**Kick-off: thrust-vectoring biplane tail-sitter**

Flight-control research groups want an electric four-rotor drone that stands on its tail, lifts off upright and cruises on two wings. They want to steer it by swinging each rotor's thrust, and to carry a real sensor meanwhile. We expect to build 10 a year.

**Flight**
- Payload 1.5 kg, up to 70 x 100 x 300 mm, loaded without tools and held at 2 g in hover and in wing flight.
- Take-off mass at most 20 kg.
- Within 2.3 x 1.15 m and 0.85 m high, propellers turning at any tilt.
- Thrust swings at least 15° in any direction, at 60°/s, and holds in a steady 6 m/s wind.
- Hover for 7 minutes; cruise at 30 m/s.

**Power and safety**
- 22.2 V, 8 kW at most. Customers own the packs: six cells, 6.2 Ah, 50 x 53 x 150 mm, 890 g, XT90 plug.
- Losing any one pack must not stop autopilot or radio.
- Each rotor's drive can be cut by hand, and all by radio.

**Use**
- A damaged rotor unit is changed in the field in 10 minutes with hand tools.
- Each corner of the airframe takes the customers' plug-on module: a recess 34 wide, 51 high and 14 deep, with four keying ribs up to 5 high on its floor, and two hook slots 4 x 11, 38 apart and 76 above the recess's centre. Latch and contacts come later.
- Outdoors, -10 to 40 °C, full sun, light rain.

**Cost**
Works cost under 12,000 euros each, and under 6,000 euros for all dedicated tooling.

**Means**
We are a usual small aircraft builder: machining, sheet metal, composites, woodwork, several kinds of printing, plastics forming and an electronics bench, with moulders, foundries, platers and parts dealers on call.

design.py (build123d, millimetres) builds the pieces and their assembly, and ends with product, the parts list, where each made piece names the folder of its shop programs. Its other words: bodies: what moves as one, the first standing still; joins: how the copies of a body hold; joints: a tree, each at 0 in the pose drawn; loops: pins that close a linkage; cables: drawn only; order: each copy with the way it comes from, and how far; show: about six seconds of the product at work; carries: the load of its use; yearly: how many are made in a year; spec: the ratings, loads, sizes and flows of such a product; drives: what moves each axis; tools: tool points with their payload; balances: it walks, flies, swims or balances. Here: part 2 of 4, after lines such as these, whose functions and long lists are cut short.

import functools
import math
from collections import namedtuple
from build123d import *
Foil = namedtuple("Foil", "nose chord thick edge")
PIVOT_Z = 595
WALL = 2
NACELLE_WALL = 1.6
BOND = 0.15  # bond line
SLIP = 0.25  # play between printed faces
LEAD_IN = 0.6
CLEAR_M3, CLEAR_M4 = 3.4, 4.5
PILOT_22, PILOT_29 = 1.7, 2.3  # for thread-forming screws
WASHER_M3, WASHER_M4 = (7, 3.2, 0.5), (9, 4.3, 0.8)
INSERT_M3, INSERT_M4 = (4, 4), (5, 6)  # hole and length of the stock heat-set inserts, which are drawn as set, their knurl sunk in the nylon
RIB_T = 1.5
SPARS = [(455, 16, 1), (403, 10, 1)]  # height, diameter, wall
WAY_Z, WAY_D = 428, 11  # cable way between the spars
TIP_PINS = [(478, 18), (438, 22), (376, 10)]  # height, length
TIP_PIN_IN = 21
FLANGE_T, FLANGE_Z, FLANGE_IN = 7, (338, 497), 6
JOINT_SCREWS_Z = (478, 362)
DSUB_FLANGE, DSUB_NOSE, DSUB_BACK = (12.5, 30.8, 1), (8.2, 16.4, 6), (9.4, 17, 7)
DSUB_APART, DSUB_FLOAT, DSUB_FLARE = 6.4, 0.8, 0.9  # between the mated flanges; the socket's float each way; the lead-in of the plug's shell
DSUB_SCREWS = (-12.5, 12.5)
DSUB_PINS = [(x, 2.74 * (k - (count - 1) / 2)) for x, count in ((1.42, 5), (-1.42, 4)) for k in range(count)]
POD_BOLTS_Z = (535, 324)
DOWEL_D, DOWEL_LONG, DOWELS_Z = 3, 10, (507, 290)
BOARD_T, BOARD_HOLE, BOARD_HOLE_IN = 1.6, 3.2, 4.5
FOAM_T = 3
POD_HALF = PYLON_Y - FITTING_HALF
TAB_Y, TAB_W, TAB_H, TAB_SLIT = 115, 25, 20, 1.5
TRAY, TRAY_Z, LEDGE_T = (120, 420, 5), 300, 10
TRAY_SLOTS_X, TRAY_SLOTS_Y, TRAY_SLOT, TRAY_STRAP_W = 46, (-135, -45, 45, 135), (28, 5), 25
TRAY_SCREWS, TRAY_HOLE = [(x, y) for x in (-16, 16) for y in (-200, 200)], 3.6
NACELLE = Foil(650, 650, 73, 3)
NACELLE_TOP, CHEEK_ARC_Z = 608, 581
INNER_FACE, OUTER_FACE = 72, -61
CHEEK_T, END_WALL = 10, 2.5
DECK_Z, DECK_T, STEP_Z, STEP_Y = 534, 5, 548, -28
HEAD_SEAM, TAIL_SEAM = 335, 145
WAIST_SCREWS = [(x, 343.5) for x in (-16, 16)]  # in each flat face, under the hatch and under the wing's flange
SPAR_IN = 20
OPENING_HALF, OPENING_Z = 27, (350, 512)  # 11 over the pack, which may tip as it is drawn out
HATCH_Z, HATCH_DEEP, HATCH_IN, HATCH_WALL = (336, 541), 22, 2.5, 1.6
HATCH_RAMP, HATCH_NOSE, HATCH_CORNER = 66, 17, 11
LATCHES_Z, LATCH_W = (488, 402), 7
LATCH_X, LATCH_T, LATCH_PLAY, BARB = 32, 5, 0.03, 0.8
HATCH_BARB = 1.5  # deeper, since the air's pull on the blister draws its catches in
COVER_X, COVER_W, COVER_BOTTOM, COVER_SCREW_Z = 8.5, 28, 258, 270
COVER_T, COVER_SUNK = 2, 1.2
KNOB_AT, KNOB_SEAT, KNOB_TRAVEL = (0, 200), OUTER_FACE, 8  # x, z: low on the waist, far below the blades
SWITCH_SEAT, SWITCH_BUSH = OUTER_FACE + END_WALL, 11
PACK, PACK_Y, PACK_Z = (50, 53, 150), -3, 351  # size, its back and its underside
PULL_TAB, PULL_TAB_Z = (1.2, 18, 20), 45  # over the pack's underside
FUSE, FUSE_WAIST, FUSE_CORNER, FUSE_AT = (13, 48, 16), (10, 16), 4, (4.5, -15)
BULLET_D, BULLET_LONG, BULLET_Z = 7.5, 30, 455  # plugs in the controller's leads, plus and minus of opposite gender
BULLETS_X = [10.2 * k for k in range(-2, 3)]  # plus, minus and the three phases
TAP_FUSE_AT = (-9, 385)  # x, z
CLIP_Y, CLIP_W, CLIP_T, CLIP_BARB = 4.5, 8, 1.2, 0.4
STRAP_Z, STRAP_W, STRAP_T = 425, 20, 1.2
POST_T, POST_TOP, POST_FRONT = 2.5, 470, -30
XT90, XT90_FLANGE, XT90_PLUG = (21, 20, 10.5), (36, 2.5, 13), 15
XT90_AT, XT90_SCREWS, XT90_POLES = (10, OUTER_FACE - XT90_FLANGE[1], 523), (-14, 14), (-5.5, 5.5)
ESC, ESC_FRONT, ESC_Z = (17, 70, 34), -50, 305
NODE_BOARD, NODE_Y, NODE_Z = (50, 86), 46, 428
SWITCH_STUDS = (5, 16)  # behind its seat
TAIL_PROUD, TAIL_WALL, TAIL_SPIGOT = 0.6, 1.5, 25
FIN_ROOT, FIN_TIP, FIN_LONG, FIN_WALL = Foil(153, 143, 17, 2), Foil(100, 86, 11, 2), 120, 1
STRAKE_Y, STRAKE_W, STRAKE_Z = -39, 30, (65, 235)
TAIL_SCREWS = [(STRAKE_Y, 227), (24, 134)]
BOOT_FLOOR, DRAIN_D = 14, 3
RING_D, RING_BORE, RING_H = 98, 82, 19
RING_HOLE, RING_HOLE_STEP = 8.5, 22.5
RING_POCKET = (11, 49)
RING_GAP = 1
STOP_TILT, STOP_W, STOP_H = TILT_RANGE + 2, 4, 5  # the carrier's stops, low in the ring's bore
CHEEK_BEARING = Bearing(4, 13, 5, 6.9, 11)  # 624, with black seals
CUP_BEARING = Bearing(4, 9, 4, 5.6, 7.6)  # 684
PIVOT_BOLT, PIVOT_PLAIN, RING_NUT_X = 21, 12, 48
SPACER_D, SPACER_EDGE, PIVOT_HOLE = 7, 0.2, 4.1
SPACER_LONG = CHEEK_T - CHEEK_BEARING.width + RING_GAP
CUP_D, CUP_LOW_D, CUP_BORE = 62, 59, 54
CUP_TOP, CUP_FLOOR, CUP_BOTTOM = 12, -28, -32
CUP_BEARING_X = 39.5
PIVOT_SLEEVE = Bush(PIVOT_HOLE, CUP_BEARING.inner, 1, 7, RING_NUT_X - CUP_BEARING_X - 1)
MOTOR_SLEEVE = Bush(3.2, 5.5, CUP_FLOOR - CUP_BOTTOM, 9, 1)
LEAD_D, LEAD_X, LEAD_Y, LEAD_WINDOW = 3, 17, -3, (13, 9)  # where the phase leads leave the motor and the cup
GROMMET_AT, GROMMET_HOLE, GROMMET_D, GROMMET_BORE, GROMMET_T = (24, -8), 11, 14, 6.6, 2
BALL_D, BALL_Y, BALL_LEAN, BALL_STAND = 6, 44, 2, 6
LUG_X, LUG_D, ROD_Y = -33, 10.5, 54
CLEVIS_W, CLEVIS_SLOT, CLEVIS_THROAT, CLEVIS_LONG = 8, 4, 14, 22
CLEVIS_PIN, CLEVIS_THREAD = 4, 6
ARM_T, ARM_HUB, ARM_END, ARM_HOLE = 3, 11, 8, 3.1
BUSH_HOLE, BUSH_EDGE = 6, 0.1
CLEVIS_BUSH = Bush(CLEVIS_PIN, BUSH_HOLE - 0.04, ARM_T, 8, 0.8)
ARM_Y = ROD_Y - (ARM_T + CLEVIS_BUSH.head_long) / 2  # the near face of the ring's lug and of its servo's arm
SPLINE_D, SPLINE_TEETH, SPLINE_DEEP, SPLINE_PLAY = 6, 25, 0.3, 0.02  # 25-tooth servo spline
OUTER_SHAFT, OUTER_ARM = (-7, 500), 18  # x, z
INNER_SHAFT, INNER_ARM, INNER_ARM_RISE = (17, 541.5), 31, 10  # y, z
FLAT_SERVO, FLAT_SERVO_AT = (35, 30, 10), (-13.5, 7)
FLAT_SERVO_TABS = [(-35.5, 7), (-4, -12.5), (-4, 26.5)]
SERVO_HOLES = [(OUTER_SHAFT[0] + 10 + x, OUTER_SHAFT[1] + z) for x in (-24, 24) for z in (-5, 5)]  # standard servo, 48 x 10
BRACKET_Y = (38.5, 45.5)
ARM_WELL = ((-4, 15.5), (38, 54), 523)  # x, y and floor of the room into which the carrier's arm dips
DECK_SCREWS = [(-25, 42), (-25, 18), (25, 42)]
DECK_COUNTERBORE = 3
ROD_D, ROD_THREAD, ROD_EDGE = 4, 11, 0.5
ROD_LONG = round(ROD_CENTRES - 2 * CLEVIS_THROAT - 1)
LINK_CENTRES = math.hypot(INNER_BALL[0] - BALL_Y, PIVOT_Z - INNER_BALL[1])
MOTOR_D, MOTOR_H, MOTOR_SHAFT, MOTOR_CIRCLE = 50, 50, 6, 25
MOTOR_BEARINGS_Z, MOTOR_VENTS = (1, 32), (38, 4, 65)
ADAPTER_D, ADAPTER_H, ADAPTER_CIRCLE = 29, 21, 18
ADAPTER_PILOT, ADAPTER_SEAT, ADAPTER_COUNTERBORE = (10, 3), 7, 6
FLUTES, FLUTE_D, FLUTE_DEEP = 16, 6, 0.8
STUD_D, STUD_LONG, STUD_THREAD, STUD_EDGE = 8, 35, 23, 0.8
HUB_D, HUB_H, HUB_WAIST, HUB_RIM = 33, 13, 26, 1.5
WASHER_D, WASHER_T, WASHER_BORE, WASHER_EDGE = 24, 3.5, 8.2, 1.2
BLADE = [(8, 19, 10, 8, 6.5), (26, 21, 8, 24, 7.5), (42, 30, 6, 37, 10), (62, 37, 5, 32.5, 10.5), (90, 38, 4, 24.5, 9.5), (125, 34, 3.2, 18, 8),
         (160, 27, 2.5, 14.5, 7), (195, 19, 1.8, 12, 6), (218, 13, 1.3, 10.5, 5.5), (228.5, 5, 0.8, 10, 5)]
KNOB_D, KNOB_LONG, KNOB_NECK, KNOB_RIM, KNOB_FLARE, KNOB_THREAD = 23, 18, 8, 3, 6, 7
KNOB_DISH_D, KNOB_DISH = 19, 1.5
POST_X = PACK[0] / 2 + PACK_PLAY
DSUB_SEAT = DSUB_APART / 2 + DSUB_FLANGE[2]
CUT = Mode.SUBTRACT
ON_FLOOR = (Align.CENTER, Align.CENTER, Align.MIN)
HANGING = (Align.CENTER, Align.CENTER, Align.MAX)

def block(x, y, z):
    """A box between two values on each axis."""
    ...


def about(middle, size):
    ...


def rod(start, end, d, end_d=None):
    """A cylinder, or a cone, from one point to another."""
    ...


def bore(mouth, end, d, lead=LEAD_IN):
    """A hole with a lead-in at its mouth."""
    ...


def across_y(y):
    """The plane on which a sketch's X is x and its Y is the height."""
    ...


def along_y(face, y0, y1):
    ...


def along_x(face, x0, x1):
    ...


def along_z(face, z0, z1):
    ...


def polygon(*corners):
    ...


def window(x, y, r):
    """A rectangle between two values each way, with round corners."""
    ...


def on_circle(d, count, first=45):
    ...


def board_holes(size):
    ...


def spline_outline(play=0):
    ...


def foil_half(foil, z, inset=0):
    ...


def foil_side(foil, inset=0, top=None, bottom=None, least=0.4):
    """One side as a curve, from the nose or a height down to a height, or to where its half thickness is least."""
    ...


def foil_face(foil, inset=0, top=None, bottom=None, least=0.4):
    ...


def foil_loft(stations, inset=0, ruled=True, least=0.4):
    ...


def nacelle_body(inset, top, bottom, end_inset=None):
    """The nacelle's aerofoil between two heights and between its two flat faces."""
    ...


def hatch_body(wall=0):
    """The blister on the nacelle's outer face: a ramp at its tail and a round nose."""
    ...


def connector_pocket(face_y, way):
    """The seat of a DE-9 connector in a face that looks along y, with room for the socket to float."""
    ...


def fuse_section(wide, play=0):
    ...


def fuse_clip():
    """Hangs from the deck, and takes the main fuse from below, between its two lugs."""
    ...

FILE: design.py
def make_head():
    """The nacelle's top: two cheeks for the gimbal, the servo deck, the battery bay and the wing's coupling."""
    right = foil_side(NACELLE, 0, CHEEK_ARC_Z, HEAD_SEAM)
    left = right.mirror(Plane.YZ)
    outline = Face(Wire([right, Edge.make_line(right @ 1, left @ 1), left, Edge.make_three_point_arc(left @ 0, (0, NACELLE_TOP), right @ 0)]))
    far, under = NACELLE.thick, DECK_Z - DECK_T
    xt_x, _, xt_z = XT90_AT
    posts = [(x, NODE_Z + z) for x, z in board_holes(NODE_BOARD)]
    tab_z = INNER_SHAFT[1] - 0.5
    # Sockets, ribs and posts on the wing's side, rails for the cradle, a seat for the pack's socket
    inside = [rod((0, INNER_FACE, z), (0, INNER_FACE - SPAR_IN - WALL, z), d + 6) for z, d, _ in SPARS]
    inside += [block((-far, far), (INNER_FACE - 18, INNER_FACE), about(z, 2.5)) for z, _, _ in SPARS]
    inside += [block(about(0, 2.5), (INNER_FACE - 12, INNER_FACE), (JOINT_SCREWS_Z[1], JOINT_SCREWS_Z[0]))]
    inside += [rod((0, INNER_FACE, z), (0, INNER_FACE - 14, z), 12) for z in JOINT_SCREWS_Z]
    inside += [block(about(0, 18), (INNER_FACE - 13, INNER_FACE), about(WAY_Z, 38))]
    inside += [rod((x, INNER_FACE, z), (x, NODE_Y, z), 7) for x, z in posts]
    inside += [block((s * (POST_X + POST_T + SLIP), s * far), (-20, -17), (POST_TOP - 18, POST_TOP)) for s in (-1, 1)]
    inside += [rod((xt_x + x, OUTER_FACE, xt_z), (xt_x + x, OUTER_FACE + 7, xt_z), 6.6) for x in XT90_SCREWS]
    room = nacelle_body(NACELLE_WALL, STEP_Z - END_WALL, HEAD_SEAM - 1, END_WALL).cut(block((-far, far), (STEP_Y - WALL, far), (under, NACELLE_TOP)))
    with BuildPart() as part:
        add(along_y(outline, OUTER_FACE, INNER_FACE))
        fillet([e for e in part.edges() if e.center().Z > HEAD_SEAM + 1 and e.bounding_box().size.Y < 1], 1.5)
        add(along_x(polygon((OUTER_FACE + CHEEK_T, STEP_Z), (STEP_Y, STEP_Z), (STEP_Y, DECK_Z), (INNER_FACE - CHEEK_T, DECK_Z), (INNER_FACE - CHEEK_T, NACELLE.nose), (OUTER_FACE + CHEEK_T, NACELLE.nose)), -far, far), mode=CUT)
        add(room.cut(*inside), mode=CUT)
        # Posts of the flat servo; the first runs out down the wall
        add([rod((x, y, DECK_Z - 6), (x, y, tab_z), 7) for x, y in FLAT_SERVO_TABS[:1]] + [rod((x, y, DECK_Z - 1), (x, y, tab_z), 7) for x, y in FLAT_SERVO_TABS[1:]])
        x, y = FLAT_SERVO_TABS[0]
        add(rod((x, y, DECK_Z - 6), (x, y, DECK_Z - 15), 7, 2.5))
        add([rod((x, y, tab_z), (x, y, tab_z - 7), PILOT_22) for x, y in FLAT_SERVO_TABS], mode=CUT)
        # A clip holds the main fuse under the deck, away from the pack
        add(fuse_clip())
        # Openings in the deck: pushrod, servo arm, servo lead, the phase leads' grommet, and the bracket's screws
        slots = [((-32, -17), about(ROD_Y, 10)), ARM_WELL[:2], (about(BALL_STAND + ARM_T / 2, ARM_T + 3), (INNER_SHAFT[0], 42)), ((-21, -13), (25, 35))]
        add([along_z(window(x, y, 2), under - 1, DECK_Z + 1) for x, y in slots], mode=CUT)
        add([rod((*GROMMET_AT, under), (*GROMMET_AT, DECK_Z), GROMMET_HOLE), rod((*GROMMET_AT, under), (*GROMMET_AT, DECK_Z - GROMMET_T), GROMMET_D + 2)], mode=CUT)
        add([rod((x, y, under), (x, y, DECK_Z), CLEAR_M3) for x, y in DECK_SCREWS], mode=CUT)
        add([rod((x, y, DECK_Z - DECK_COUNTERBORE), (x, y, DECK_Z), 6.2) for x, y in DECK_SCREWS], mode=CUT)
        # Seats for two bearings 624 in the cheeks. They are bonded in, and the ring's studs hold them in line while the epoxy sets
        add(rod((0, OUTER_FACE, PIVOT_Z), (0, INNER_FACE, PIVOT_Z), CHEEK_BEARING.shoulder), mode=CUT)
        add([bore((0, y, PIVOT_Z), (0, y + way * CHEEK_BEARING.width, PIVOT_Z), CHEEK_BEARING.outside + 2 * BOND, 0.4) for y, way in ((OUTER_FACE, 1), (INNER_FACE, -1))], mode=CUT)
        # The hatch's opening, with notches for its catches, and the waist's screws
        add(along_y(window((-OPENING_HALF, OPENING_HALF), OPENING_Z, 2), OUTER_FACE, OUTER_FACE + END_WALL), mode=CUT)
        add([block((-LATCH_X, LATCH_X), (OUTER_FACE, OUTER_FACE + END_WALL), about(z, LATCH_W + 1)) for z in LATCHES_Z], mode=CUT)
        add([rod((x, OUTER_FACE, z), (x, INNER_FACE, z), CLEAR_M3) for x, z in WAIST_SCREWS], mode=CUT)
        # The wing's coupling
        add([bore((0, INNER_FACE, z), (0, INNER_FACE - SPAR_IN, z), d + 2 * BOND, 1) for z, d, _ in SPARS], mode=CUT)
        add([rod((0, INNER_FACE, z), (0, INNER_FACE - 14, z), CLEAR_M4) for z in JOINT_SCREWS_Z], mode=CUT)
        add(connector_pocket(INNER_FACE, -1), mode=CUT)
        add([rod((x, NODE_Y, z), (x, NODE_Y + 10, z), PILOT_29) for x, z in posts], mode=CUT)
        # A notch over the hatch's opening, into which the pack's socket slides with the fuse on its lead
        add(block(about(xt_x, XT90[0] + 2 * SLIP), (OUTER_FACE, OUTER_FACE + 8), (OPENING_Z[1], xt_z + XT90[2] / 2 + SLIP)), mode=CUT)
        add([rod((xt_x + x, OUTER_FACE, xt_z), (xt_x + x, OUTER_FACE + 7, xt_z), PILOT_29) for x in XT90_SCREWS], mode=CUT)
    return part.part


def cover_outline(play=0):
    """The controller's cover: a strip with a lobe for its screw."""
    strip = window(about(COVER_X, COVER_W + 2 * play), (COVER_BOTTOM + 4 - play, HEAD_SEAM + 10), 5)
    return strip.fuse(Face(Wire.make_circle(9 + play, Plane((COVER_X, COVER_BOTTOM + 9, 0))))).face()


def tail_screw_seat(z):
    return -math.ceil(foil_half(NACELLE, z) + 2.5)


def spigot_faces():
    """The two ends of the waist's upper spigot, each with its way out."""
    return [(OUTER_FACE + END_WALL + SLIP, -1), (INNER_FACE - END_WALL - SLIP, 1)]


def plug_clip(x, z):
    """Takes an upright plug from the hatch's side."""
    inside, mouth = BULLET_D + 0.1, BULLET_D / 2 - CLIP_BARB
    with BuildPart() as part:
        with BuildSketch(Plane((x, CLIP_Y, z))):
            Circle(inside / 2 + CLIP_T)
            Rectangle(3, BULLET_D - 1, align=(Align.CENTER, Align.MIN))
            Circle(inside / 2, mode=CUT)
            Polygon((mouth, 0), (-mouth, 0), (-mouth, -2.2), (-mouth - 3, -6.2), (mouth + 3, -6.2), (mouth, -2.2), align=None, mode=CUT)
        extrude(amount=CLIP_W / 2, both=True)
    return part.part


def make_waist():
    """The nacelle's middle: the controller's slot, and the cradle that holds the pack in the head. It is screwed on, so that servo and board can be changed."""
    far, spigot, post = NACELLE.thick, PACK_Z - FOAM_T, POST_X
    fit, end_fit = TAIL_WALL - TAIL_PROUD + SLIP, END_WALL - TAIL_PROUD + SLIP
    floor, lintel = ESC_Z - 23, spigot - 6
    (fuse_x, fuse_z), bar = TAP_FUSE_AT, (CLIP_Y + 6, CLIP_Y + 6 + WALL)
    clips = [plug_clip(x, BULLET_Z + (-1) ** k * (CLIP_W / 2 + 1)) for k, x in enumerate(BULLETS_X)] + [plug_clip(fuse_x, fuse_z)]
    # Two cradle ribs and a stop for the controller, and bosses for the screws
    ribs = [block((-far, far), about(y, WALL), (floor, spigot)).cut(block(about(COVER_X, ESC[0] - 4), (-far, far), (ESC_Z, lintel))) for y in (ESC_FRONT + 6, PACK_Y + 1)]
    # A baffle turns the cooling air through the rear rib and down the controller's fins
    inside = [ribs[0], ribs[1].cut(block((-22, COVER_X - ESC[0] / 2), (-far, far), (ESC_Z - 12, lintel))), block((-far, far), (PACK_Y, INNER_FACE), (floor, floor + 1.2))]
    inside += [rod((x, y, z), (x, y - way * 10, z), 8) for x, z in WAIST_SCREWS for y, way in spigot_faces()]
    inside += [block(about(COVER_X, ESC[0] + 4), (PACK_Y, ESC_FRONT + ESC[1] + WALL), (ESC_Z - ESC[2] / 2 - 2.5, ESC_Z - ESC[2] / 2 + 5))]
    inside += [rod((COVER_X, OUTER_FACE, COVER_SCREW_Z), (COVER_X, OUTER_FACE + 9, COVER_SCREW_Z), 9)]
    inside += [rod((-far, y, z), (tail_screw_seat(z) + 11, y, z), 8) for y, z in TAIL_SCREWS]
    inside += [block((-far, far), (OUTER_FACE, PACK_Y + POST_T), (spigot - END_WALL, spigot + 1))]
    rooms = [nacelle_body(NACELLE_WALL, HEAD_SEAM - 4, TAIL_SEAM + 4, END_WALL), nacelle_body(2 * NACELLE_WALL + 0.8, spigot + 0.5, TAIL_SEAM + 20, END_WALL + WALL)]
    rooms += [nacelle_body(fit + NACELLE_WALL, TAIL_SEAM + 10, TAIL_SEAM - TAIL_SPIGOT - 1, end_fit + NACELLE_WALL)]
    with BuildPart() as part:
        add(nacelle_body(0, HEAD_SEAM, TAIL_SEAM))
        fillet([e for e in part.edges() if e.bounding_box().size.Z > 1], 1.5)
        # The upper spigot runs straight, so that it enters the head
        top = foil_half(NACELLE, HEAD_SEAM, NACELLE_WALL + SLIP)
        add([block((-top, top), [y for y, _ in spigot_faces()], (HEAD_SEAM, spigot)), nacelle_body(fit, TAIL_SEAM, TAIL_SEAM - TAIL_SPIGOT, end_fit)])
        add(rooms[0].fuse(*rooms[1:]).cut(*inside), mode=CUT)
        # The cradle: two angle posts and a bar for the strap; behind it and in full view, a row of clips for the plugs, and one for the board's fuse
        for s in (-1, 1):
            add(block((s * post, s * (post + POST_T)), (POST_FRONT, PACK_Y + POST_T), (spigot, POST_TOP)))
            add(block((s * 15, s * post), (PACK_Y, PACK_Y + POST_T), (spigot, STRAP_Z + STRAP_W / 2)))
            add(block((s * post, s * (post + POST_T)), (PACK_Y, bar[1]), about(BULLET_Z, 2 * CLIP_W + 2)))
        add(block((-15, 15), (PACK_Y, PACK_Y + POST_T), about(STRAP_Z, STRAP_W)))
        add(block((-post, post), bar, about(BULLET_Z, 2 * CLIP_W + 2)))
        add([block((-17.5, -15), (PACK_Y, bar[1]), about(fuse_z, CLIP_W)), block((-17.5, fuse_x + 3), bar, about(fuse_z, CLIP_W)), *clips])
        # Water drains through the baffle
        add([rod((x, INNER_FACE - 10, floor - 1), (x, INNER_FACE - 10, floor + 2), DRAIN_D) for x in (-18, 18)], mode=CUT)
        # The controller's slot and the cover's rebate
        add(block(about(COVER_X, ESC[0] + 2 * SLIP), (OUTER_FACE, ESC_FRONT + ESC[1]), about(ESC_Z, ESC[2] + 2 * SLIP)), mode=CUT)
        add(along_y(window(about(COVER_X, COVER_W - 6), (COVER_SCREW_Z + 8, HEAD_SEAM - 7), 3), OUTER_FACE, OUTER_FACE + END_WALL + 1), mode=CUT)
        add(along_y(cover_outline(SLIP), OUTER_FACE, OUTER_FACE + COVER_SUNK), mode=CUT)
        add(rod((COVER_X, OUTER_FACE, COVER_SCREW_Z), (COVER_X, OUTER_FACE + 8, COVER_SCREW_Z), INSERT_M3[0]), mode=CUT)
        # The master switch's bush
        add(rod((KNOB_AT[0], KNOB_SEAT, KNOB_AT[1]), (KNOB_AT[0], SWITCH_SEAT, KNOB_AT[1]), SWITCH_BUSH + 0.4), mode=CUT)
        add([rod((x, y, z), (x, y - way * 8.5, z), INSERT_M3[0]) for x, z in WAIST_SCREWS for y, way in spigot_faces()], mode=CUT)
        add([rod((-far, y, z), (tail_screw_seat(z) + 11.5, y, z), PILOT_29) for y, z in TAIL_SCREWS], mode=CUT)
        # The cooling air that enters by the deck leaves on the wing's side
        add([along_y(window(about(x, 5), (236, 274), 2.4), INNER_FACE - 8, INNER_FACE) for x in (-11, 0, 11)], mode=CUT)
    return part.part


def make_tail():
    """The foot: a boot with two swept fins, and a strake that is screwed to the waist."""
    far, fit = NACELLE.thick, TAIL_WALL - TAIL_PROUD
    fins = [[(face - way * 0.3, FIN_ROOT), (face + way * FIN_LONG, FIN_TIP)] for face, way in ((OUTER_FACE - TAIL_PROUD, -1), (INNER_FACE + TAIL_PROUD, 1))]
    hollows = [[(root + math.copysign(4, -tip), FIN_ROOT), (tip - math.copysign(WALL, tip), FIN_TIP)] for (root, _), (tip, _) in fins]
    low, high = STRAKE_Z
    top = -foil_half(NACELLE, high - 18) - WALL
    with BuildPart() as part:
        add(nacelle_body(-TAIL_PROUD, TAIL_SEAM, 0))
        add([foil_loft(rows) for rows in fins])
        add(along_y(foil_face(NACELLE, -WALL - SLIP, high, TAIL_SEAM - 8), *about(STRAKE_Y, STRAKE_W)).split(Plane.YZ, Keep.BOTTOM))
        add(along_y(polygon((top, high - 18), (top - 4, high - 34), (top + 1, low + 6), (top + 5, low), (-5, low), (-5, TAIL_SEAM)), *about(STRAKE_Y, 14)))
        add([rod((tail_screw_seat(z), y, z), (tail_screw_seat(z) + 4, y, z), 8) for y, z in TAIL_SCREWS])
        add(nacelle_body(-SLIP, high + 1, TAIL_SEAM), mode=CUT)
        add(nacelle_body(fit, TAIL_SEAM + 1, BOOT_FLOOR, END_WALL - TAIL_PROUD), mode=CUT)
        # Water leaves at the boot's floor
        add([rod((-far, y, BOOT_FLOOR + 1), (far, y, BOOT_FLOOR + 1), DRAIN_D) for y in (OUTER_FACE + 12, INNER_FACE - 12)], mode=CUT)
        add([foil_loft(rows, FIN_WALL, least=1) & block((-far, far), (-400, 400), (20, TAIL_SEAM - 5)) for rows in hollows], mode=CUT)
        add([rod((-far, y, z), (0, y, z), BOARD_HOLE) for y, z in TAIL_SCREWS], mode=CUT)
    return part.part


def make_hatch():
    """The battery's blister. Two hooks with finger levers on the -x side; slits free two sprung catches opposite, which give way when the levers are pushed."""
    far, face = NACELLE.thick, OUTER_FACE
    behind = face + END_WALL + 0.1
    with BuildPart() as part:
        add(hatch_body())
        add(hatch_body(HATCH_WALL), mode=CUT)
        add(block((-far, far), (face, 0), (0, NACELLE.nose)), mode=CUT)
        # Two tongues locate it in the opening
        add(block((-22, 22), (face - 10, face + 2.5), (OPENING_Z[0] + SLIP, OPENING_Z[0] + SLIP + HATCH_WALL)).intersect(hatch_body(HATCH_WALL / 2)))
        add(block((-22, 0), (face - HATCH_DEEP, face + 2.5), (OPENING_Z[1] - SLIP - HATCH_WALL, OPENING_Z[1] - SLIP)).intersect(hatch_body(HATCH_WALL / 2)))
        for z in LATCHES_Z:
            side, x = foil_half(NACELLE, z) - HATCH_IN, LATCH_X - LATCH_PLAY
            back, roof = x - LATCH_T, face - HATCH_DEEP
            catch = [(side - 0.5, face - 0.3), (x, face - 0.3), (x, behind), (x + HATCH_BARB, behind + 0.2), (x + HATCH_BARB, behind + 0.8), (x - 0.8, behind + 4), (back, behind + 4),
                     (back, roof + 10), (back - 5, roof + LATCH_T + 0.5), (19.5, roof + LATCH_T), (12, roof + HATCH_WALL / 2)]
            catch += [(side - HATCH_CORNER + a, roof + HATCH_CORNER + b) for a, b in on_circle(2 * HATCH_CORNER - HATCH_WALL, 16, -90)[:5]]
            lever = [(side - 1, face - 0.3), (side + 3, face - 0.3), (side + 4, face - 15), (side + 8, face - 22), (side + 15, face - 28), (side + 13, face - 31.5), (side + 4, face - 25.5), (side - 3, face - 15)]
            add([along_z(polygon(*[(s * a, b) for a, b in catch]), *about(z, LATCH_W)) for s in (-1, 1)])
            add(along_z(polygon(*[(-a, b) for a, b in lever]), *about(z, LATCH_W - 0.4)))
            add([block((21, far), (face - far, face), about(z + way * (LATCH_W + 1) / 2, 1)) for way in (-1, 1)], mode=CUT)
    return part.part


def make_cover():
    """Closes the controller's slot. Two ribs enter the slot and keep the controller in its cradle."""
    seat = OUTER_FACE + COVER_SUNK
    with BuildPart() as part:
        add(along_y(cover_outline(), seat - COVER_T, seat))
        add(block((-50, 50), (seat - 5, seat + 5), (HEAD_SEAM - SLIP, NACELLE.nose)), mode=CUT)
        add([block(about(COVER_X + s * 6.5, WALL), (seat, ESC_FRONT - 0.2), about(ESC_Z, ESC[2] - 2)) for s in (-1, 1)])
        add(block(about(COVER_X, COVER_W - 6 - 2 * SLIP), (seat, seat + 1.5), (ESC_Z + 10, HEAD_SEAM - 10)))
        add(rod((COVER_X, seat - COVER_T, COVER_SCREW_Z), (COVER_X, seat, COVER_SCREW_Z), CLEAR_M3), mode=CUT)
    return part.part


def make_servo_bracket():
    """Hangs under the deck and holds the ring's servo."""
    under, (shaft_x, shaft_z) = DECK_Z - DECK_T, OUTER_SHAFT
    with BuildPart() as part:
        add(along_y(window((-30, 30.5), (shaft_z - 14, under + 5), 3), *BRACKET_Y))
        add(along_x(polygon((BRACKET_Y[0], under), (13, under), (13, under - 8), (BRACKET_Y[0], under - 16)), *about(DECK_SCREWS[1][0], 9)))
        add([block((-40, 40), (0, 60), (under, DECK_Z + 1)), block(*ARM_WELL[:2], (ARM_WELL[2], under))], mode=CUT)
        add(block(about(shaft_x + 10, 40 + 2 * SLIP), BRACKET_Y, about(shaft_z, 20 + 2 * SLIP)), mode=CUT)
        add([rod((x, BRACKET_Y[0], z), (x, BRACKET_Y[1], z), PILOT_29) for x, z in SERVO_HOLES], mode=CUT)
        add([rod((x, y, under), (x, y, under - 7), INSERT_M3[0]) for x, y in DECK_SCREWS], mode=CUT)
    return part.part


# ================================================================ gimbal
def carrier_stops():
    """Two pads each way, on which the cup's wall lands before a blade can reach a cheek."""
    pads = [block((s * RING_POCKET[0], s * (RING_POCKET[0] + STOP_W)), about(0, RING_BORE), (-RING_H / 2, STOP_H - RING_H / 2)) for s in (-1, 1)]
    cup = rod((0, 0, CUP_BOTTOM), (0, 0, CUP_TOP), CUP_LOW_D)
    return [pad.cut(*[cup.rotate(Axis.X, way * STOP_TILT) for way in (-1, 1)]) for pad in pads]


def make_ring():
    """Tilts about y between the cheeks. The studs and bolts of all four pivots are fixed in it."""
    inner, outer = INNER_FACE - CHEEK_T - RING_GAP, OUTER_FACE + CHEEK_T + RING_GAP
    half = RING_H / 2
    with BuildPart() as part:
        with BuildSketch(Plane.XY.offset(-half)):
            Circle(RING_D / 2)
            Polygon((-25, 40), (25, 40), (15, inner - 2), (-15, inner - 2), align=None)
            Circle(RING_BORE / 2, mode=CUT)
            add(window((-RING_POCKET[0], RING_POCKET[0]), (20, RING_POCKET[1]), 4), mode=CUT)
        extrude(amount=RING_H)
        fillet([e for e in part.edges() if abs(e.center().Z) > 1], 1)
        add(carrier_stops())
        # The lug for the clevis, and pads at the pivots
        add([along_y(polygon((-10, 8), (LUG_X, LUG_D / 2), (LUG_X, -LUG_D / 2), (-10, -8)), ARM_Y, ARM_Y + ARM_T), rod((LUG_X, ARM_Y, 0), (LUG_X, ARM_Y + ARM_T, 0), LUG_D)])
        add([rod((0, inner - 4, 0), (0, inner, 0), 14), rod((0, outer + 4, 0), (0, outer, 0), 14)])
        add([rod((s * RING_NUT_X, 0, 0), (s * RING_D, 0, 0), 12) for s in (-1, 1)], mode=CUT)
        # Bonded seats: two steel sleeves, which the carrier's bolts hold in line while the epoxy sets, and the clevis's bush
        add([bore((s * RING_NUT_X, 0, 0), (0, 0, 0), PIVOT_SLEEVE.head_d + 2 * BOND, 0.3) for s in (-1, 1)], mode=CUT)
        add(bore((LUG_X, ARM_Y + ARM_T, 0), (LUG_X, ARM_Y, 0), CLEVIS_BUSH.d + 2 * BOND, 0.3), mode=CUT)
        # Each stud passes its insert, and bears in the ring's whole wall
        add(rod((0, outer, 0), (0, inner, 0), PIVOT_HOLE), mode=CUT)
        add([rod((0, y, 0), (0, y + way * (INSERT_M4[1] + 0.5), 0), INSERT_M4[0]) for y, way in ((outer, 1), (inner, -1))], mode=CUT)
        angles = [math.radians(k * RING_HOLE_STEP) for k in (1, 2, 6, 7, 9, 10, 11, 13, 14, 15)]
        add([rod((30 * math.cos(a), 30 * math.sin(a), 0), (52 * math.cos(a), 52 * math.sin(a), 0), RING_HOLE) for a in angles], mode=CUT)
    return part.part


def ball_seat():
    """The plane on which the carrier's ball stud stands. The ball's centre lies on the ring's axis."""
    way = Vector(0, math.cos(math.radians(BALL_LEAN)), math.sin(math.radians(BALL_LEAN)))
    return Plane(Vector(0, BALL_Y, 0) - way * BALL_STAND, x_dir=(1, 0, 0), z_dir=way)


def make_carrier():
    """The cup that holds the motor, and tilts about x in the ring."""
    seat = ball_seat()
    with BuildPart() as part:
        with BuildSketch(Plane.XZ):
            Polygon((0, CUP_BOTTOM), (CUP_LOW_D / 2 - 4, CUP_BOTTOM), (CUP_LOW_D / 2, CUP_FLOOR + 1), (CUP_LOW_D / 2, -13), (CUP_D / 2, -9),
                    (CUP_D / 2, CUP_TOP - 1), (CUP_D / 2 - 1, CUP_TOP), (0, CUP_TOP), align=None)
        revolve(axis=Axis.Z)
        add([rod((s * 20, 0, 0), (s * (CUP_BEARING_X - 0.3), 0, 0), 17.6) for s in (-1, 1)])
        add(rod(seat.origin, seat.origin - seat.z_dir * 10, 9, 14))
        add([bore((0, 0, CUP_TOP), (0, 0, CUP_FLOOR + 2), CUP_BORE), rod((0, 0, CUP_FLOOR + 2), (0, 0, CUP_FLOOR), CUP_BORE, MOTOR_D + 2 * SLIP)], mode=CUT)
        # Seats for two bearings 684, which are bonded in on one mandrel
        add(rod((-RING_D, 0, 0), (RING_D, 0, 0), CUP_BEARING.shoulder), mode=CUT)
        add([bore((s * (CUP_BEARING_X - 0.3), 0, 0), (s * (CUP_BEARING_X - CUP_BEARING.width), 0, 0), CUP_BEARING.outside + 2 * BOND, 0.4) for s in (-1, 1)], mode=CUT)
        add(rod(seat.origin, seat.origin - seat.z_dir * 7, INSERT_M3[0]), mode=CUT)
        # The floor: sleeves for the motor's four M3 on a 25 circle, its shaft's collar, and a window for its leads and their plugs
        add([bore((x, y, CUP_BOTTOM), (x, y, CUP_FLOOR), MOTOR_SLEEVE.d + 2 * BOND, 0.3) for x, y in on_circle(MOTOR_CIRCLE, 4, 20)], mode=CUT)
        add(rod((0, 0, CUP_BOTTOM), (0, 0, CUP_FLOOR), 14), mode=CUT)
        add(along_x(window(about(LEAD_Y, LEAD_WINDOW[0]), (CUP_BOTTOM - 5, CUP_FLOOR + LEAD_WINDOW[1]), 3), LEAD_X, CUP_D), mode=CUT)
        # The air that enters the motor's bell leaves under the three vents of its base
        add([rod((x, y, CUP_BOTTOM), (x, y, CUP_FLOOR), 10) for x, y in on_circle(*MOTOR_VENTS)[:3]], mode=CUT)
    return part.part


def make_pivot_spacer():
    with BuildPart() as part:
        Cylinder(SPACER_D / 2, SPACER_LONG, align=ON_FLOOR)
        chamfer(part.edges().filter_by(GeomType.CIRCLE), SPACER_EDGE)
        Hole(PIVOT_HOLE / 2)
    return part.part


def bush(size):
    """Its step is at z = 0, and its thin part hangs below."""
    with BuildPart() as part:
        Cylinder(size.d / 2, size.long, align=HANGING)
        chamfer(part.edges().sort_by(Axis.Z)[0], BUSH_EDGE)
        Cylinder(size.head_d / 2, size.head_long, align=ON_FLOOR)
        Hole(size.bore / 2)
    return part.part


def make_pivot_sleeve():
    """The carrier's bolt clamps a bearing's inner ring on its nose, steel on steel."""
    return bush(PIVOT_SLEEVE)


def make_motor_sleeve():
    """Is as long as the cup's floor is thick, so that the motor's screw is tightened on metal."""
    return bush(MOTOR_SLEEVE)


def make_clevis_bush():
    """Turns on the plain shoulder of a clevis's screw. Its flange takes up the fork's side play."""
    return bush(CLEVIS_BUSH)


def servo_arm(length, end, hole):
    with BuildPart() as part:
        with BuildSketch():
            lean = math.asin((ARM_HUB - end) / 2 / length)
            across, back = math.cos(lean), math.sin(lean)
            Polygon(*[(x + d / 2 * back, s * d / 2 * across) for x, d, s in ((0, ARM_HUB, 1), (0, ARM_HUB, -1), (length, end, -1), (length, end, 1))], align=None)
            Circle(ARM_HUB / 2)
            with Locations((length, 0)):
                Circle(end / 2)
                Circle(hole / 2, mode=CUT)
            Polygon(*spline_outline(SPLINE_PLAY), align=None, mode=CUT)
        extrude(amount=ARM_T)
    return part.part


def make_ring_arm():
    return servo_arm(OUTER_ARM, LUG_D, BUSH_HOLE)


def make_carrier_arm():
    return servo_arm(INNER_ARM, ARM_END, ARM_HOLE)


def make_pushrod():
    """Threaded M4 at both ends."""
    with BuildPart() as part:
        Cylinder(ROD_D / 2, ROD_LONG, align=ON_FLOOR)
        chamfer(part.edges().filter_by(GeomType.CIRCLE), ROD_EDGE)
    return part.part


def make_adapter():
    """Is screwed to the motor's bell, and carries the propeller on its M8 stud."""
    with BuildPart() as part:
        Cylinder(ADAPTER_D / 2, ADAPTER_H, align=ON_FLOOR)
        Cylinder(STUD_D / 2, ADAPTER_H + STUD_LONG, align=ON_FLOOR)
        chamfer(part.edges().sort_by(Axis.Z)[-1], STUD_EDGE)
        with PolarLocations(ADAPTER_D / 2 + FLUTE_D / 2 - FLUTE_DEEP, FLUTES, 180 / FLUTES):
            Cylinder(FLUTE_D / 2, ADAPTER_H, align=ON_FLOOR, mode=CUT)
        # The pilot that centres it on the bell, and its four sunk screws
        add(bore((0, 0, 0), (0, 0, ADAPTER_PILOT[1]), ADAPTER_PILOT[0], 0.3), mode=CUT)
        add([rod((x, y, 0), (x, y, ADAPTER_H), CLEAR_M3) for x, y in on_circle(ADAPTER_CIRCLE, 4)], mode=CUT)
        add([rod((x, y, ADAPTER_SEAT), (x, y, ADAPTER_H), ADAPTER_COUNTERBORE) for x, y in on_circle(ADAPTER_CIRCLE, 4)], mode=CUT)
    return part.part


def make_adapter_left():
    """The same, with a left-hand thread, which the drag on a clockwise propeller tightens."""
    return make_adapter()


def make_propeller_washer():
    with BuildPart() as part:
        Cylinder(WASHER_D / 2, WASHER_T, align=ON_FLOOR)
        chamfer(part.edges().sort_by(Axis.Z)[-1], WASHER_EDGE)
        Hole(WASHER_BORE / 2)
    return part.part


def make_knob():
    """The master switch's mushroom knob, tapped M4."""
    neck, rim, flare = KNOB_NECK / 2, KNOB_D / 2, KNOB_LONG - KNOB_RIM - KNOB_FLARE
    with BuildPart() as part:
        with BuildSketch(Plane.XZ):
            with BuildLine():
                Polyline((0, KNOB_LONG - KNOB_DISH), (0, 0), (neck, 0), (neck, flare))
                RadiusArc((neck, flare), (neck + KNOB_FLARE, flare + KNOB_FLARE), KNOB_FLARE)
                RadiusArc((neck + KNOB_FLARE, KNOB_LONG - KNOB_RIM), (rim, KNOB_LONG - KNOB_RIM / 2), -KNOB_RIM / 2)
                RadiusArc((rim, KNOB_LONG - KNOB_RIM / 2), (rim - KNOB_RIM / 2, KNOB_LONG), -KNOB_RIM / 2)
                Line((rim - KNOB_RIM / 2, KNOB_LONG), (KNOB_DISH_D / 2, KNOB_LONG))
                TangentArc((0, KNOB_LONG - KNOB_DISH), (KNOB_DISH_D / 2, KNOB_LONG), tangent=(1, 0))
            make_face()
        revolve(axis=Axis.Z)
        add([rod((0, 0, 0), (0, 0, KNOB_THREAD), 4), rod((0, 0, KNOB_THREAD), (0, 0, KNOB_THREAD + 3), 3.3)], mode=CUT)
    return part.part


# ================================================================ bought units
def make_motor_base():
    """Outer-rotor motor, 12 slots and 14 poles. Its mounting face is at z = 0, and its leads leave by a notch in the base's side."""
    with BuildPart() as part:
        add([rod((0, 0, 0), (0, 0, 4), MOTOR_D - 4, MOTOR_D), rod((0, 0, 4), (0, 0, 8), MOTOR_D), rod((0, 0, 8), (0, 0, 37), 17)])
        add([rod((0, 0, 0), (0, 0, 37), 11), rod((0, 0, 0), (0, 0, MOTOR_BEARINGS_Z[0] + 5), 13), rod((0, 0, MOTOR_BEARINGS_Z[1]), (0, 0, 37), 13)], mode=CUT)
        add([rod((x, y, 0), (x, y, 7), 3) for x, y in on_circle(MOTOR_CIRCLE, 4, 20)], mode=CUT)
        add([rod((x, y, 0), (x, y, 8), 7) for x, y in on_circle(*MOTOR_VENTS)[:3]], mode=CUT)
        add(block((LEAD_X, MOTOR_D), about(LEAD_Y, 3 * LEAD_D + 2), (0, 7)), mode=CUT)
    return part.part


def make_motor_stator():
    with BuildPart() as part:
        add(rod((0, 0, 15), (0, 0, 35), 22))
        with PolarLocations(0, 12):
            add(along_x(window((-2.7, 2.7), (11, 39), 2.5), 10.6, 18.4))
            add(along_z(polygon((18.4, -4.2), (19.8, -4.2), (20.2, 0), (19.8, 4.2), (18.4, 4.2)), 15, 35))
        add(rod((0, 0, 10), (0, 0, 40), 17), mode=CUT)
    return part.part


def make_motor_can():
    with BuildPart() as part:
        add(rod((0, 0, 9), (0, 0, 42), MOTOR_D))
        add(rod((0, 0, 9), (0, 0, 42), MOTOR_D - 3.6), mode=CUT)
        with PolarLocations(0, 14):
            add(block((20.7, 23.4), (-3.8, 3.8), (14, 36)))
    return part.part


def make_motor_bell():
    """The vented end bell, with the shaft and its collar."""
    with BuildPart() as part:
        add([rod((0, 0, 42), (0, 0, 45), MOTOR_D), rod((0, 0, 45), (0, 0, MOTOR_H), MOTOR_D - 2, ADAPTER_D - 1)])
        add(rod((0, 0, 42), (0, 0, 44), MOTOR_D - 4), mode=CUT)
        with PolarLocations(0, 6):
            add(along_z(polygon((13.5, -3.5), (21.5, -8), (22.8, 0), (21.5, 8), (13.5, 3.5)), 42, MOTOR_H), mode=CUT)
        add([rod((0, 0, -3), (0, 0, 44), MOTOR_SHAFT), rod((0, 0, -3), (0, 0, 1), 8), rod((0, 0, 37), (0, 0, 44), 8)])
        add(rod((0, 0, MOTOR_H), (0, 0, MOTOR_H + ADAPTER_PILOT[1] - 0.5), ADAPTER_PILOT[0] - 0.04))
        add([rod((x, y, 44), (x, y, MOTOR_H), 3) for x, y in on_circle(ADAPTER_CIRCLE, 4)], mode=CUT)
    return part.part

def propeller(hand):
    sections = []
    for radius, chord, thick, pitch, height in BLADE:
        plane = Plane((radius, 0, height), x_dir=(0, 0, 1), z_dir=(hand, 0, 0)).rotated((hand * pitch, 0, 0))
        sections.append(plane * foil_face(Foil(-chord / 2, -chord, thick, 0.5), least=0).outer_wire())
    blade = Solid.make_loft(sections)
    with BuildPart() as part:
        with BuildSketch(Plane.XZ):
            Polygon((0, 0), (HUB_D / 2, 0), (HUB_D / 2, HUB_RIM), (HUB_WAIST / 2, HUB_H / 2 - 1), (HUB_D / 2, HUB_H - HUB_RIM), (HUB_D / 2, HUB_H), (0, HUB_H), align=None)
        revolve(axis=Axis.Z)
        add([blade, blade.rotate(Axis.Z, 180)])
        Hole((STUD_D + 0.1) / 2)
    return part.part


def make_propeller_ccw():
    return propeller(1)


def make_propeller_cw():
    return propeller(-1)


def make_flat_servo():
    """Wing servo, lying on the deck with its shaft along +x."""
    (long, wide, thick), (x, y), (shaft_y, z) = FLAT_SERVO, FLAT_SERVO_AT, INNER_SHAFT
    with BuildPart() as part:
        add(block(about(x, long), about(y, wide), about(z, thick)))
        chamfer(part.edges(), 0.6)
        add([along_z(window(about(a, 10), about(b, 10), 2), z - 0.5, z + 1) for a, b in FLAT_SERVO_TABS])
        add([rod((a, b, z - 1), (a, b, z + 2), 2.4) for a, b in FLAT_SERVO_TABS], mode=CUT)
        add(rod((x + long / 2 - 4, shaft_y, z), (x + long / 2, shaft_y, z), 7.1), mode=CUT)
    return part.part


def make_ring_servo():
    """Standard servo, 40 x 20, with its shaft along +y."""
    x, z = OUTER_SHAFT
    with BuildPart() as part:
        add(along_y(window(about(x + 10, 40), about(z, 20), 1.5), 10, 46))
        add([along_y(window(about(x + 10, 54), about(z, 18), 1.5), BRACKET_Y[0] - 2.5, BRACKET_Y[0]), rod((x, 46, z), (x, ARM_Y - 2, z), 12)])
        add([rod((a, 30, b), (a, 40, b), 3.4) for a, b in SERVO_HOLES], mode=CUT)
        add(rod((x, ARM_Y - 6, z), (x, ROD_Y, z), 7.1), mode=CUT)
    return part.part


def servo_output():
    """The arm sits on the shoulder at z = 0."""
    with BuildPart() as part:
        add([rod((0, 0, -5.9), (0, 0, 0), 7), along_z(polygon(*spline_outline()), 0, ARM_T - 0.2)])
        add(rod((0, 0, -4.5), (0, 0, ARM_T), 3), mode=CUT)
    return part.part


def ball_stud(thread):
    """Stands on z = 0, with an M3 thread below."""
    with BuildPart() as part:
        with BuildSketch():
            RegularPolygon(2.5, 6, major_radius=False)
        extrude(amount=1.5)
        add(rod((0, 0, -thread), (0, 0, BALL_STAND), 3))
        with Locations((0, 0, BALL_STAND)):
            Sphere(BALL_D / 2)
    return part.part


def make_ball_link():
    """Two eyes, a quarter turn apart: the lower about x at the origin, the upper about y."""
    top = LINK_CENTRES
    with BuildPart() as part:
        add([rod((-1.5, 0, 0), (1.5, 0, 0), 11), rod((0, -1.5, top), (0, 1.5, top), 11), rod((0, 0, 7), (0, 0, top - 7), 4.6)])
        add([block((-1.5, 1.5), (-2.3, 2.3), (3, 9)), block((-2.3, 2.3), (-1.5, 1.5), (top - 9, top - 3))])
        with Locations((0, 0, 0), (0, 0, top)):
            Sphere(BALL_D / 2 + 0.03, mode=CUT)
    return part.part


def make_clevis():
    """Its pin lies along y at the origin, and its M4 neck toward +z."""
    half = CLEVIS_W / 2
    with BuildPart() as part:
        add([block((-half, half), (-half, half), (0, CLEVIS_THROAT + 2)), rod((0, -half, 0), (0, half, 0), CLEVIS_W), rod((0, 0, CLEVIS_THROAT), (0, 0, CLEVIS_LONG), 8)])
        add([block((-half, half), about(0, CLEVIS_SLOT), (-half, CLEVIS_THROAT)), rod((0, -half, 0), (0, half, 0), CLEVIS_PIN), rod((0, 0, CLEVIS_THROAT), (0, 0, CLEVIS_LONG), ROD_D)], mode=CUT)
    return part.part


def make_switch():
    """Push-pull switch: its bush stands on z = 0, and two booted studs leave its side."""
    with BuildPart() as part:
        add([rod((0, 0, -26), (0, 0, 0), 21), rod((0, 0, 0), (0, 0, 13), SWITCH_BUSH), *[rod((0, 0, -z), (0, 16, -z), 5) for z in SWITCH_STUDS]])
        add(rod((0, 0, -8), (0, 0, 13), 5.1), mode=CUT)
    return part.part


def make_switch_plunger():
    with BuildPart() as part:
        add([rod((0, 0, -8), (0, 0, 17), 5), rod((0, 0, 17), (0, 0, 22), 4)])
    return part.part


def make_switch_nut():
    with BuildPart() as part:
        Cylinder(8, 2.5, align=ON_FLOOR)
        with PolarLocations(8.2, 24):
            Cylinder(0.6, 2.5, align=ON_FLOOR, mode=CUT)
        Hole(SWITCH_BUSH / 2)
    return part.part


def brick(size, edge=1):
    """A cased unit that stands on z = 0."""
    with BuildPart() as part:
        Box(*size, align=ON_FLOOR)
        fillet(part.edges().filter_by(Axis.Z), edge)
    return part.part


def make_flight_pack():
    with BuildPart() as part:
        add([brick(PACK, 3), block(about(0, PULL_TAB[0]), (-PACK[1] / 2 - PULL_TAB[1], 0), about(PULL_TAB_Z, PULL_TAB[2]))])
    return part.part


def make_fuse():
    """Its boot is thicker over the two bolted lugs."""
    waist, ends = about(FUSE_AT[1], FUSE_WAIST[1]), about(FUSE_AT[1], FUSE[1])
    with BuildPart() as part:
        add([along_y(fuse_section(FUSE_WAIST[0]), *waist), *[along_y(fuse_section(FUSE[0]), *lug) for lug in zip(waist, ends)]])
    return part.part


def make_speed_controller():
    """With a finned heat sink on one side."""
    with BuildPart() as part:
        Box(*ESC)
        add([block((-ESC[0] / 2, 4 - ESC[0] / 2), about(y, 2.5), (-ESC[2], ESC[2])) for y in range(-22, 14, 5)], mode=CUT)
    return part.part


def make_strap():
    post = POST_X + POST_T
    side = [(PACK[0] / 2, PACK_Y - PACK[1]), (post, POST_FRONT), (post, PACK_Y + POST_T)]
    with BuildPart() as part:
        with BuildSketch():
            Polygon(*[(x + STRAP_T, y + STRAP_T * way) for (x, y), way in zip(side, (-1, 0, 1))], *[(-x - STRAP_T, y + STRAP_T * way) for (x, y), way in zip(side[::-1], (1, 0, -1))], align=None)
            Polygon(*side, *[(-x, y) for x, y in side[::-1]], align=None, mode=CUT)
        extrude(amount=STRAP_W / 2, both=True)
    return part.part


def make_payload_strap():
    """Runs under the tray and up through two slots."""
    across = 2 * TRAY_SLOTS_X - TRAY_SLOT[1]
    with BuildPart() as part:
        Box(across + 2 * STRAP_T, TRAY_STRAP_W, TRAY[2] + 2 * STRAP_T)
        Box(across, TRAY_STRAP_W, TRAY[2], mode=CUT)
    return part.part


def make_grommet():
    """Its groove lies about z = 0."""
    with BuildPart() as part:
        Cylinder(GROMMET_D / 2, 3 * GROMMET_T)
        Hole(GROMMET_BORE / 2)
        fillet(part.edges().filter_by(GeomType.CIRCLE), 0.9)
        add(rod((0, 0, -GROMMET_T / 2), (0, 0, GROMMET_T / 2), GROMMET_D + 1).cut(rod((0, 0, -GROMMET_T), (0, 0, GROMMET_T), GROMMET_HOLE)), mode=CUT)
    return part.part


def pack_key(grip=0):
    return polygon((-9, -4 - grip), (9, -4 - grip), (9, 2), (7, 4 + grip), (-9, 4 + grip))


def make_pack_socket():
    """Panel-mounting XT90: its mouth is at y = 0, and one corner is keyed."""
    with BuildPart() as part:
        add([block(about(0, wide), (0, deep), about(0, high)) for wide, deep, high in (XT90, XT90_FLANGE)])
        add([along_y(pack_key(), 0, 9), *[rod((x, 0, 0), (x, XT90_FLANGE[1], 0), BOARD_HOLE) for x in XT90_SCREWS]], mode=CUT)
    return part.part


def make_pack_plug():
    """It stands proud of the nacelle, under the hatch, and its leads leave downward."""
    with BuildPart() as part:
        add([block(about(0, XT90[0]), (-XT90_PLUG, 0), about(0, XT90[2])), along_y(pack_key(0.02), 0, 8.5)])
    return part.part


def dsub_key(*levels):
    """The D of a DE-9, through some places on y, each grown by so much."""
    def outline(grow):
        wide, high = DSUB_NOSE[0] / 2 + grow, DSUB_NOSE[1] / 2 + grow
        short = high - 2 * wide * math.tan(math.radians(10))
        face = polygon((wide, -high), (wide, high), (-wide, short), (-wide, -short))
        return face.fillet_2d(2 + grow, face.vertices()).outer_wire()

    return Solid.make_loft([across_y(y) * outline(grow) for y, grow in levels], ruled=True)


def dsub_body(way):
    """Flange and back, on that side of the joint's face, which is at y = 0."""
    flange, back = (along_y(window(about(0, wide), about(0, high), 1), way * start, way * (start + deep)) for (wide, high, deep), start in ((DSUB_FLANGE, DSUB_APART / 2), (DSUB_BACK, DSUB_SEAT)))
    return flange.fuse(back).cut(*[rod((0, 0, z), (0, way * DSUB_SEAT, z), 2.4) for z in DSUB_SCREWS])


def make_wing_socket():
    """It floats on two bushes under its screws, which are drawn as part of it."""
    root, tip = -DSUB_APART / 2, DSUB_NOSE[2] - DSUB_APART / 2
    with BuildPart() as part:
        add([dsub_body(-1), dsub_key((root, 0), (tip - LEAD_IN, 0), (tip, -LEAD_IN))])
        add([bore((x, tip, z), (x, root, z), 1.1, 0.3) for x, z in DSUB_PINS], mode=CUT)
    return part.part


def make_wing_plug():
    """Its flared shell centres the socket before the pins touch."""
    root, mouth = DSUB_APART / 2, DSUB_APART / 2 - DSUB_NOSE[2]
    shell, room = (dsub_key((root, grow), (mouth + 1.5, grow), (mouth, grow + DSUB_FLARE)) for grow in (0.6, 0.1))
    with BuildPart() as part:
        add([dsub_body(1), shell.cut(room), *[rod((x, root, z), (x, mouth + 2, z), 1) for x, z in DSUB_PINS]])
    return part.part


# ================================================================ standard parts
def tube(outside, inside, length):
    with BuildPart() as part:
        Cylinder(outside / 2, length, align=ON_FLOOR)
        if inside:
            Hole(inside / 2)
    return part.part


def screw(d, length, head, high, socket, dome=0):
    with BuildPart() as part:
        Cylinder(head / 2, high, align=ON_FLOOR)
        if dome:
            fillet(part.edges().sort_by(Axis.Z)[-1], dome)
        Cylinder(d / 2, length, align=HANGING)
        with BuildSketch(Plane.XY.offset(high)):
            RegularPolygon(socket / 2, 6, major_radius=False)
        extrude(amount=-0.55 * high, mode=CUT)
    return part.part


def cap_screw(d, length):
    return screw(d, length, {3: 5.5, 4: 7}[d], d, {3: 2.5, 4: 3}[d])


def make_clevis_screw():
    """Shoulder screw: a ground shoulder as long as the clevis is wide, and an M3 thread."""
    with BuildPart() as part:
        add([screw(CLEVIS_PIN - 0.03, CLEVIS_W, 7, 3, 2), rod((0, 0, -CLEVIS_W), (0, 0, -CLEVIS_W - CLEVIS_THREAD), 3)])
    return part.part


def make_pivot_bolt():
    """A key holds it at its threaded end, from outside, while its nut is tightened."""
    with BuildPart() as part:
        Cylinder(3.5, 2, align=ON_FLOOR)
        Cylinder(CUP_BEARING.bore / 2, PIVOT_BOLT, align=HANGING)
        with BuildSketch(Plane.XY.offset(-PIVOT_BOLT)):
            RegularPolygon(1, 6, major_radius=False)
        extrude(amount=2.5, mode=CUT)
    return part.part


def button_screw(length):
    return screw(3, length, 5.7, 1.65, 2, 1.4)


def tapping_screw(d, length):
    return screw(d, length, *{2.2: (4.2, 1.8, 1.5, 0.7), 2.9: (5.5, 2.4, 2, 1)}[d])


def nut(d, flats, high, locking=0):
    with BuildPart() as part:
        with BuildSketch():
            RegularPolygon(flats / 2, 6, major_radius=False)
        extrude(amount=high)
        add(rod((0, 0, 0), (0, 0, high), flats, flats + 4 * high), mode=Mode.INTERSECT)
        if locking:
            add(rod((0, 0, high), (0, 0, locking), 0.94 * flats, 0.8 * flats))
        Hole(d / 2)
    return part.part


def set_screw(d, length):
    with BuildPart() as part:
        Cylinder(d / 2, length, align=HANGING)
        with BuildSketch():
            RegularPolygon(d / 4, 6, major_radius=False)
        extrude(amount=-2, mode=CUT)
    return part.part


def insert(d, length):
    with BuildPart() as part:
        Cylinder((d + 1) / 2, length, align=HANGING)
        Hole(d / 2)
    return part.part


def outer_ring(bearing):
    """With its seals."""
    with BuildPart() as part:
        Cylinder(bearing.outside / 2, bearing.width, align=ON_FLOOR)
        add([rod((0, 0, z), (0, 0, z + 0.3), bearing.shoulder) for z in (0, bearing.width - 0.3)], mode=CUT)
        Hole((bearing.inner + 0.1) / 2)
    return part.part


def inner_ring(bearing):
    return tube(bearing.inner, bearing.bore, bearing.width)


# ================================================================ how it goes together
X, Y, Z = Vector(1, 0, 0), Vector(0, 1, 0), Vector(0, 0, 1)
HALF_TURN = Rot(0, 0, 180)
HEAT_SET = "press"  # the knurled inserts are melted into their holes
PLUGGED = "press"  # its contact springs hold a plug, which a hand pulls out
TAPED = "glue"  # self-adhesive hook-and-loop tape, which peels apart
# Screws and studs in metal go in with medium thread lock, which is not listed as a join
PLACES, BODIES, JOINS, JOINTS, LOOPS, DRIVES, CABLES, ORDER = {}, {"airframe": []}, [], [], [], [], [], []


def facing(point, way, x_dir=None):
    """Stands a piece at a point, with its z that way."""
    return Plane(point, x_dir=x_dir, z_dir=way).location


class Bench:
    """A group that is built aside, in a frame of its own. It keeps each copy's place, body, joins and step."""

    def __init__(self, name, frame, steps=None):
        self.name, self.frame, self.steps = name, frame, [] if steps is None else steps

    def point(self, point):
        return [round(v, 3) for v in (self.frame * Pos(point)).position]

    def way(self, way):
        return [round(v, 5) for v in (self.frame * Pos(way)).position - self.frame.position]

    def copy(self, piece, place=Pos(), body="airframe"):
        PLACES.setdefault(piece, []).append(self.frame * place)
        name = f"{piece}-{len(PLACES[piece])}"
        BODIES.setdefault(body, []).append(name)
        return name

    def step(self, names, *moves, **more):
        """Each move leads from the place outward."""
        step = {"put": list(names), **more}
        if len(moves) == 1:
            step |= {"from": self.way(moves[0].normalized()), "travel": round(moves[0].length)}
        elif moves:
            step["path"] = [self.way(move) for move in moves]
        self.steps.append(step)

    def put(self, piece, places, *moves, body="airframe", to=(), by="glue", **more):
        names = [self.copy(piece, place, body) for place in (places if isinstance(places, list) else [places])]
        self.step(names, *moves, **more)
        join(names, to, by)
        return names if isinstance(places, list) else names[0]

    def drive_in(self, piece, points, way, travel, **more):
        """Screws, inserts and nuts come in along their own axis."""
        return self.put(piece, [facing(point, way) for point in points], Vector(way) * travel, **more)

    def screw_on_washer(self, piece, points, way, travel, **more):
        self.drive_in("Washer M3", points, way, travel, **more)
        self.drive_in(piece, [Vector(point) + way * WASHER_M3[2] for point in points], way, travel, **more)

    def take(self, group, *moves):
        self.steps.append({"group": group.name, "steps": group.steps})
        self.step(["@" + group.name], *moves)

    def joint(self, name, kind, on, at, axis, **more):
        JOINTS.append({"name": name, "type": kind, "on": on, "moves": name, "at": self.point(at), "axis": self.way(axis), **more})

    def cable(self, d, colour, *stops):
        """Each stop: a point and the cable's direction there, on the airframe, or on a bench and body that come first."""
        stops = [stop if len(stop) == 4 else (self, "airframe", *stop) for stop in stops]
        CABLES.append({"d": d, "finish": f"{colour} rubber", "through": [[body, bench.point(point), bench.way(Vector(way).normalized())] for bench, body, point, way in stops]})

    def ribbon(self, *stops):
        """A three-core lead, its cores side by side."""
        for k, colour in enumerate(("brown", "red", "orange")):
            self.cable(1.2, colour, *[(Vector(point) + X * 1.3 * (k - 1), way) for point, way in stops])


def join(names, others, how="glue"):
    names, others = ([v] if isinstance(v, str) else v for v in (names, others))
    JOINS.extend([name, other, how] for name in names for other in others)


def fit_pod():
    """The frames are screwed to the tray, the straps are threaded while its underside is open, and the shells are bonded round them."""
    pod, frames = Bench("pod", Pos(), ORDER), []
    tray = pod.put("Payload tray", Pos(0, 0, TRAY_Z))
    pod.put("Payload strap", [Pos(0, y, TRAY_Z + TRAY[2] / 2) for y in TRAY_SLOTS_Y], to=tray, by="tie", in_place="threaded")
    for turn in (Pos(), HALF_TURN):
        end = Bench("pod end", turn, ORDER)
        frames.append(end.put("Pod frame", Pos(), -Y * 260))
        end.drive_in("Insert M4", [(0, -POD_HALF, z) for z in POD_BOLTS_Z], -Y, 10, to=frames[-1], by=HEAT_SET)
        end.drive_in("Tapping screw 2.9 long", [(x, y, TRAY_Z + TRAY[2]) for x, y in TRAY_SCREWS if y < 0], Z, 18)
    shell = pod.put("Pod shell", Pos(), X * 110, to=frames)
    strips = pod.put("Seam strip", [Pos(), HALF_TURN], -X * 30, to=shell)
    pod.put("Pod shell", HALF_TURN, -X * 110, to=[shell, *frames, *strips])


def fit_nose():
    nose = Bench("nose", Pos())
    shell = nose.put("Pod nose", Pos())
    for k, turn in enumerate((Pos(), HALF_TURN), 1):
        end = Bench("nose end", turn, nose.steps)
        end.put("Nose rim", Pos(), -Z * 20, to=shell)
        catches = end.put("Nose catch", [Pos(0, -TAB_Y, 0), Pos(0, -TAB_Y, 0) * HALF_TURN], -Z * 30, to=shell)
        join(catches, f"Pod frame-{k}", "snap")
    Bench("", Pos(), ORDER).take(nose, Z * 30)


def fit_connector(bench, piece, place):
    """Its loom is drawn out of the pocket, the contacts click in from behind, and it is screwed on from the face. The place has +y pointing out."""
    seat = Bench("connector", bench.frame * place, bench.steps)
    seat.put(piece, Pos() if piece == "Wing socket" else HALF_TURN, Y * 20)
    seat.drive_in("Tapping screw 2.2", [(0, -DSUB_APART / 2, z) for z in DSUB_SCREWS], Y, 15)


def finish_tip(tip, fitting):
    """The shear pins, which are bonded in it and stand in the skins' holes, the inserts and the connector of a tip fitting."""
    for z, length in TIP_PINS:
        tip.put(f"Skin pin {length}", facing((-length / 2, -FLANGE_T - TIP_PIN_IN, z), X), X * 30, to=fitting)
    tip.drive_in("Insert M4", [(0, 0, z) for z in JOINT_SCREWS_Z], Y, 10, to=fitting, by=HEAT_SET)
    fit_connector(tip, "Wing socket", Pos(0, 0, WAY_Z))


def close_fitting(bench, name, inner_to, outer_to):
    """Bonds the halves of a junction or station round a panel."""
    inner = bench.put(f"{name} inner", Pos(), Y * 30, to=inner_to)
    bench.drive_in("Dowel", [(0, DOWEL_LONG / 2, z) for z in DOWELS_Z], -Y, 15, to=inner)
    return inner, bench.put(f"{name} outer", Pos(), -Y * 30, to=[inner, *outer_to])


def ribs_at(stations):
    return [across_y(y + RIB_T / 2).location for y in stations]
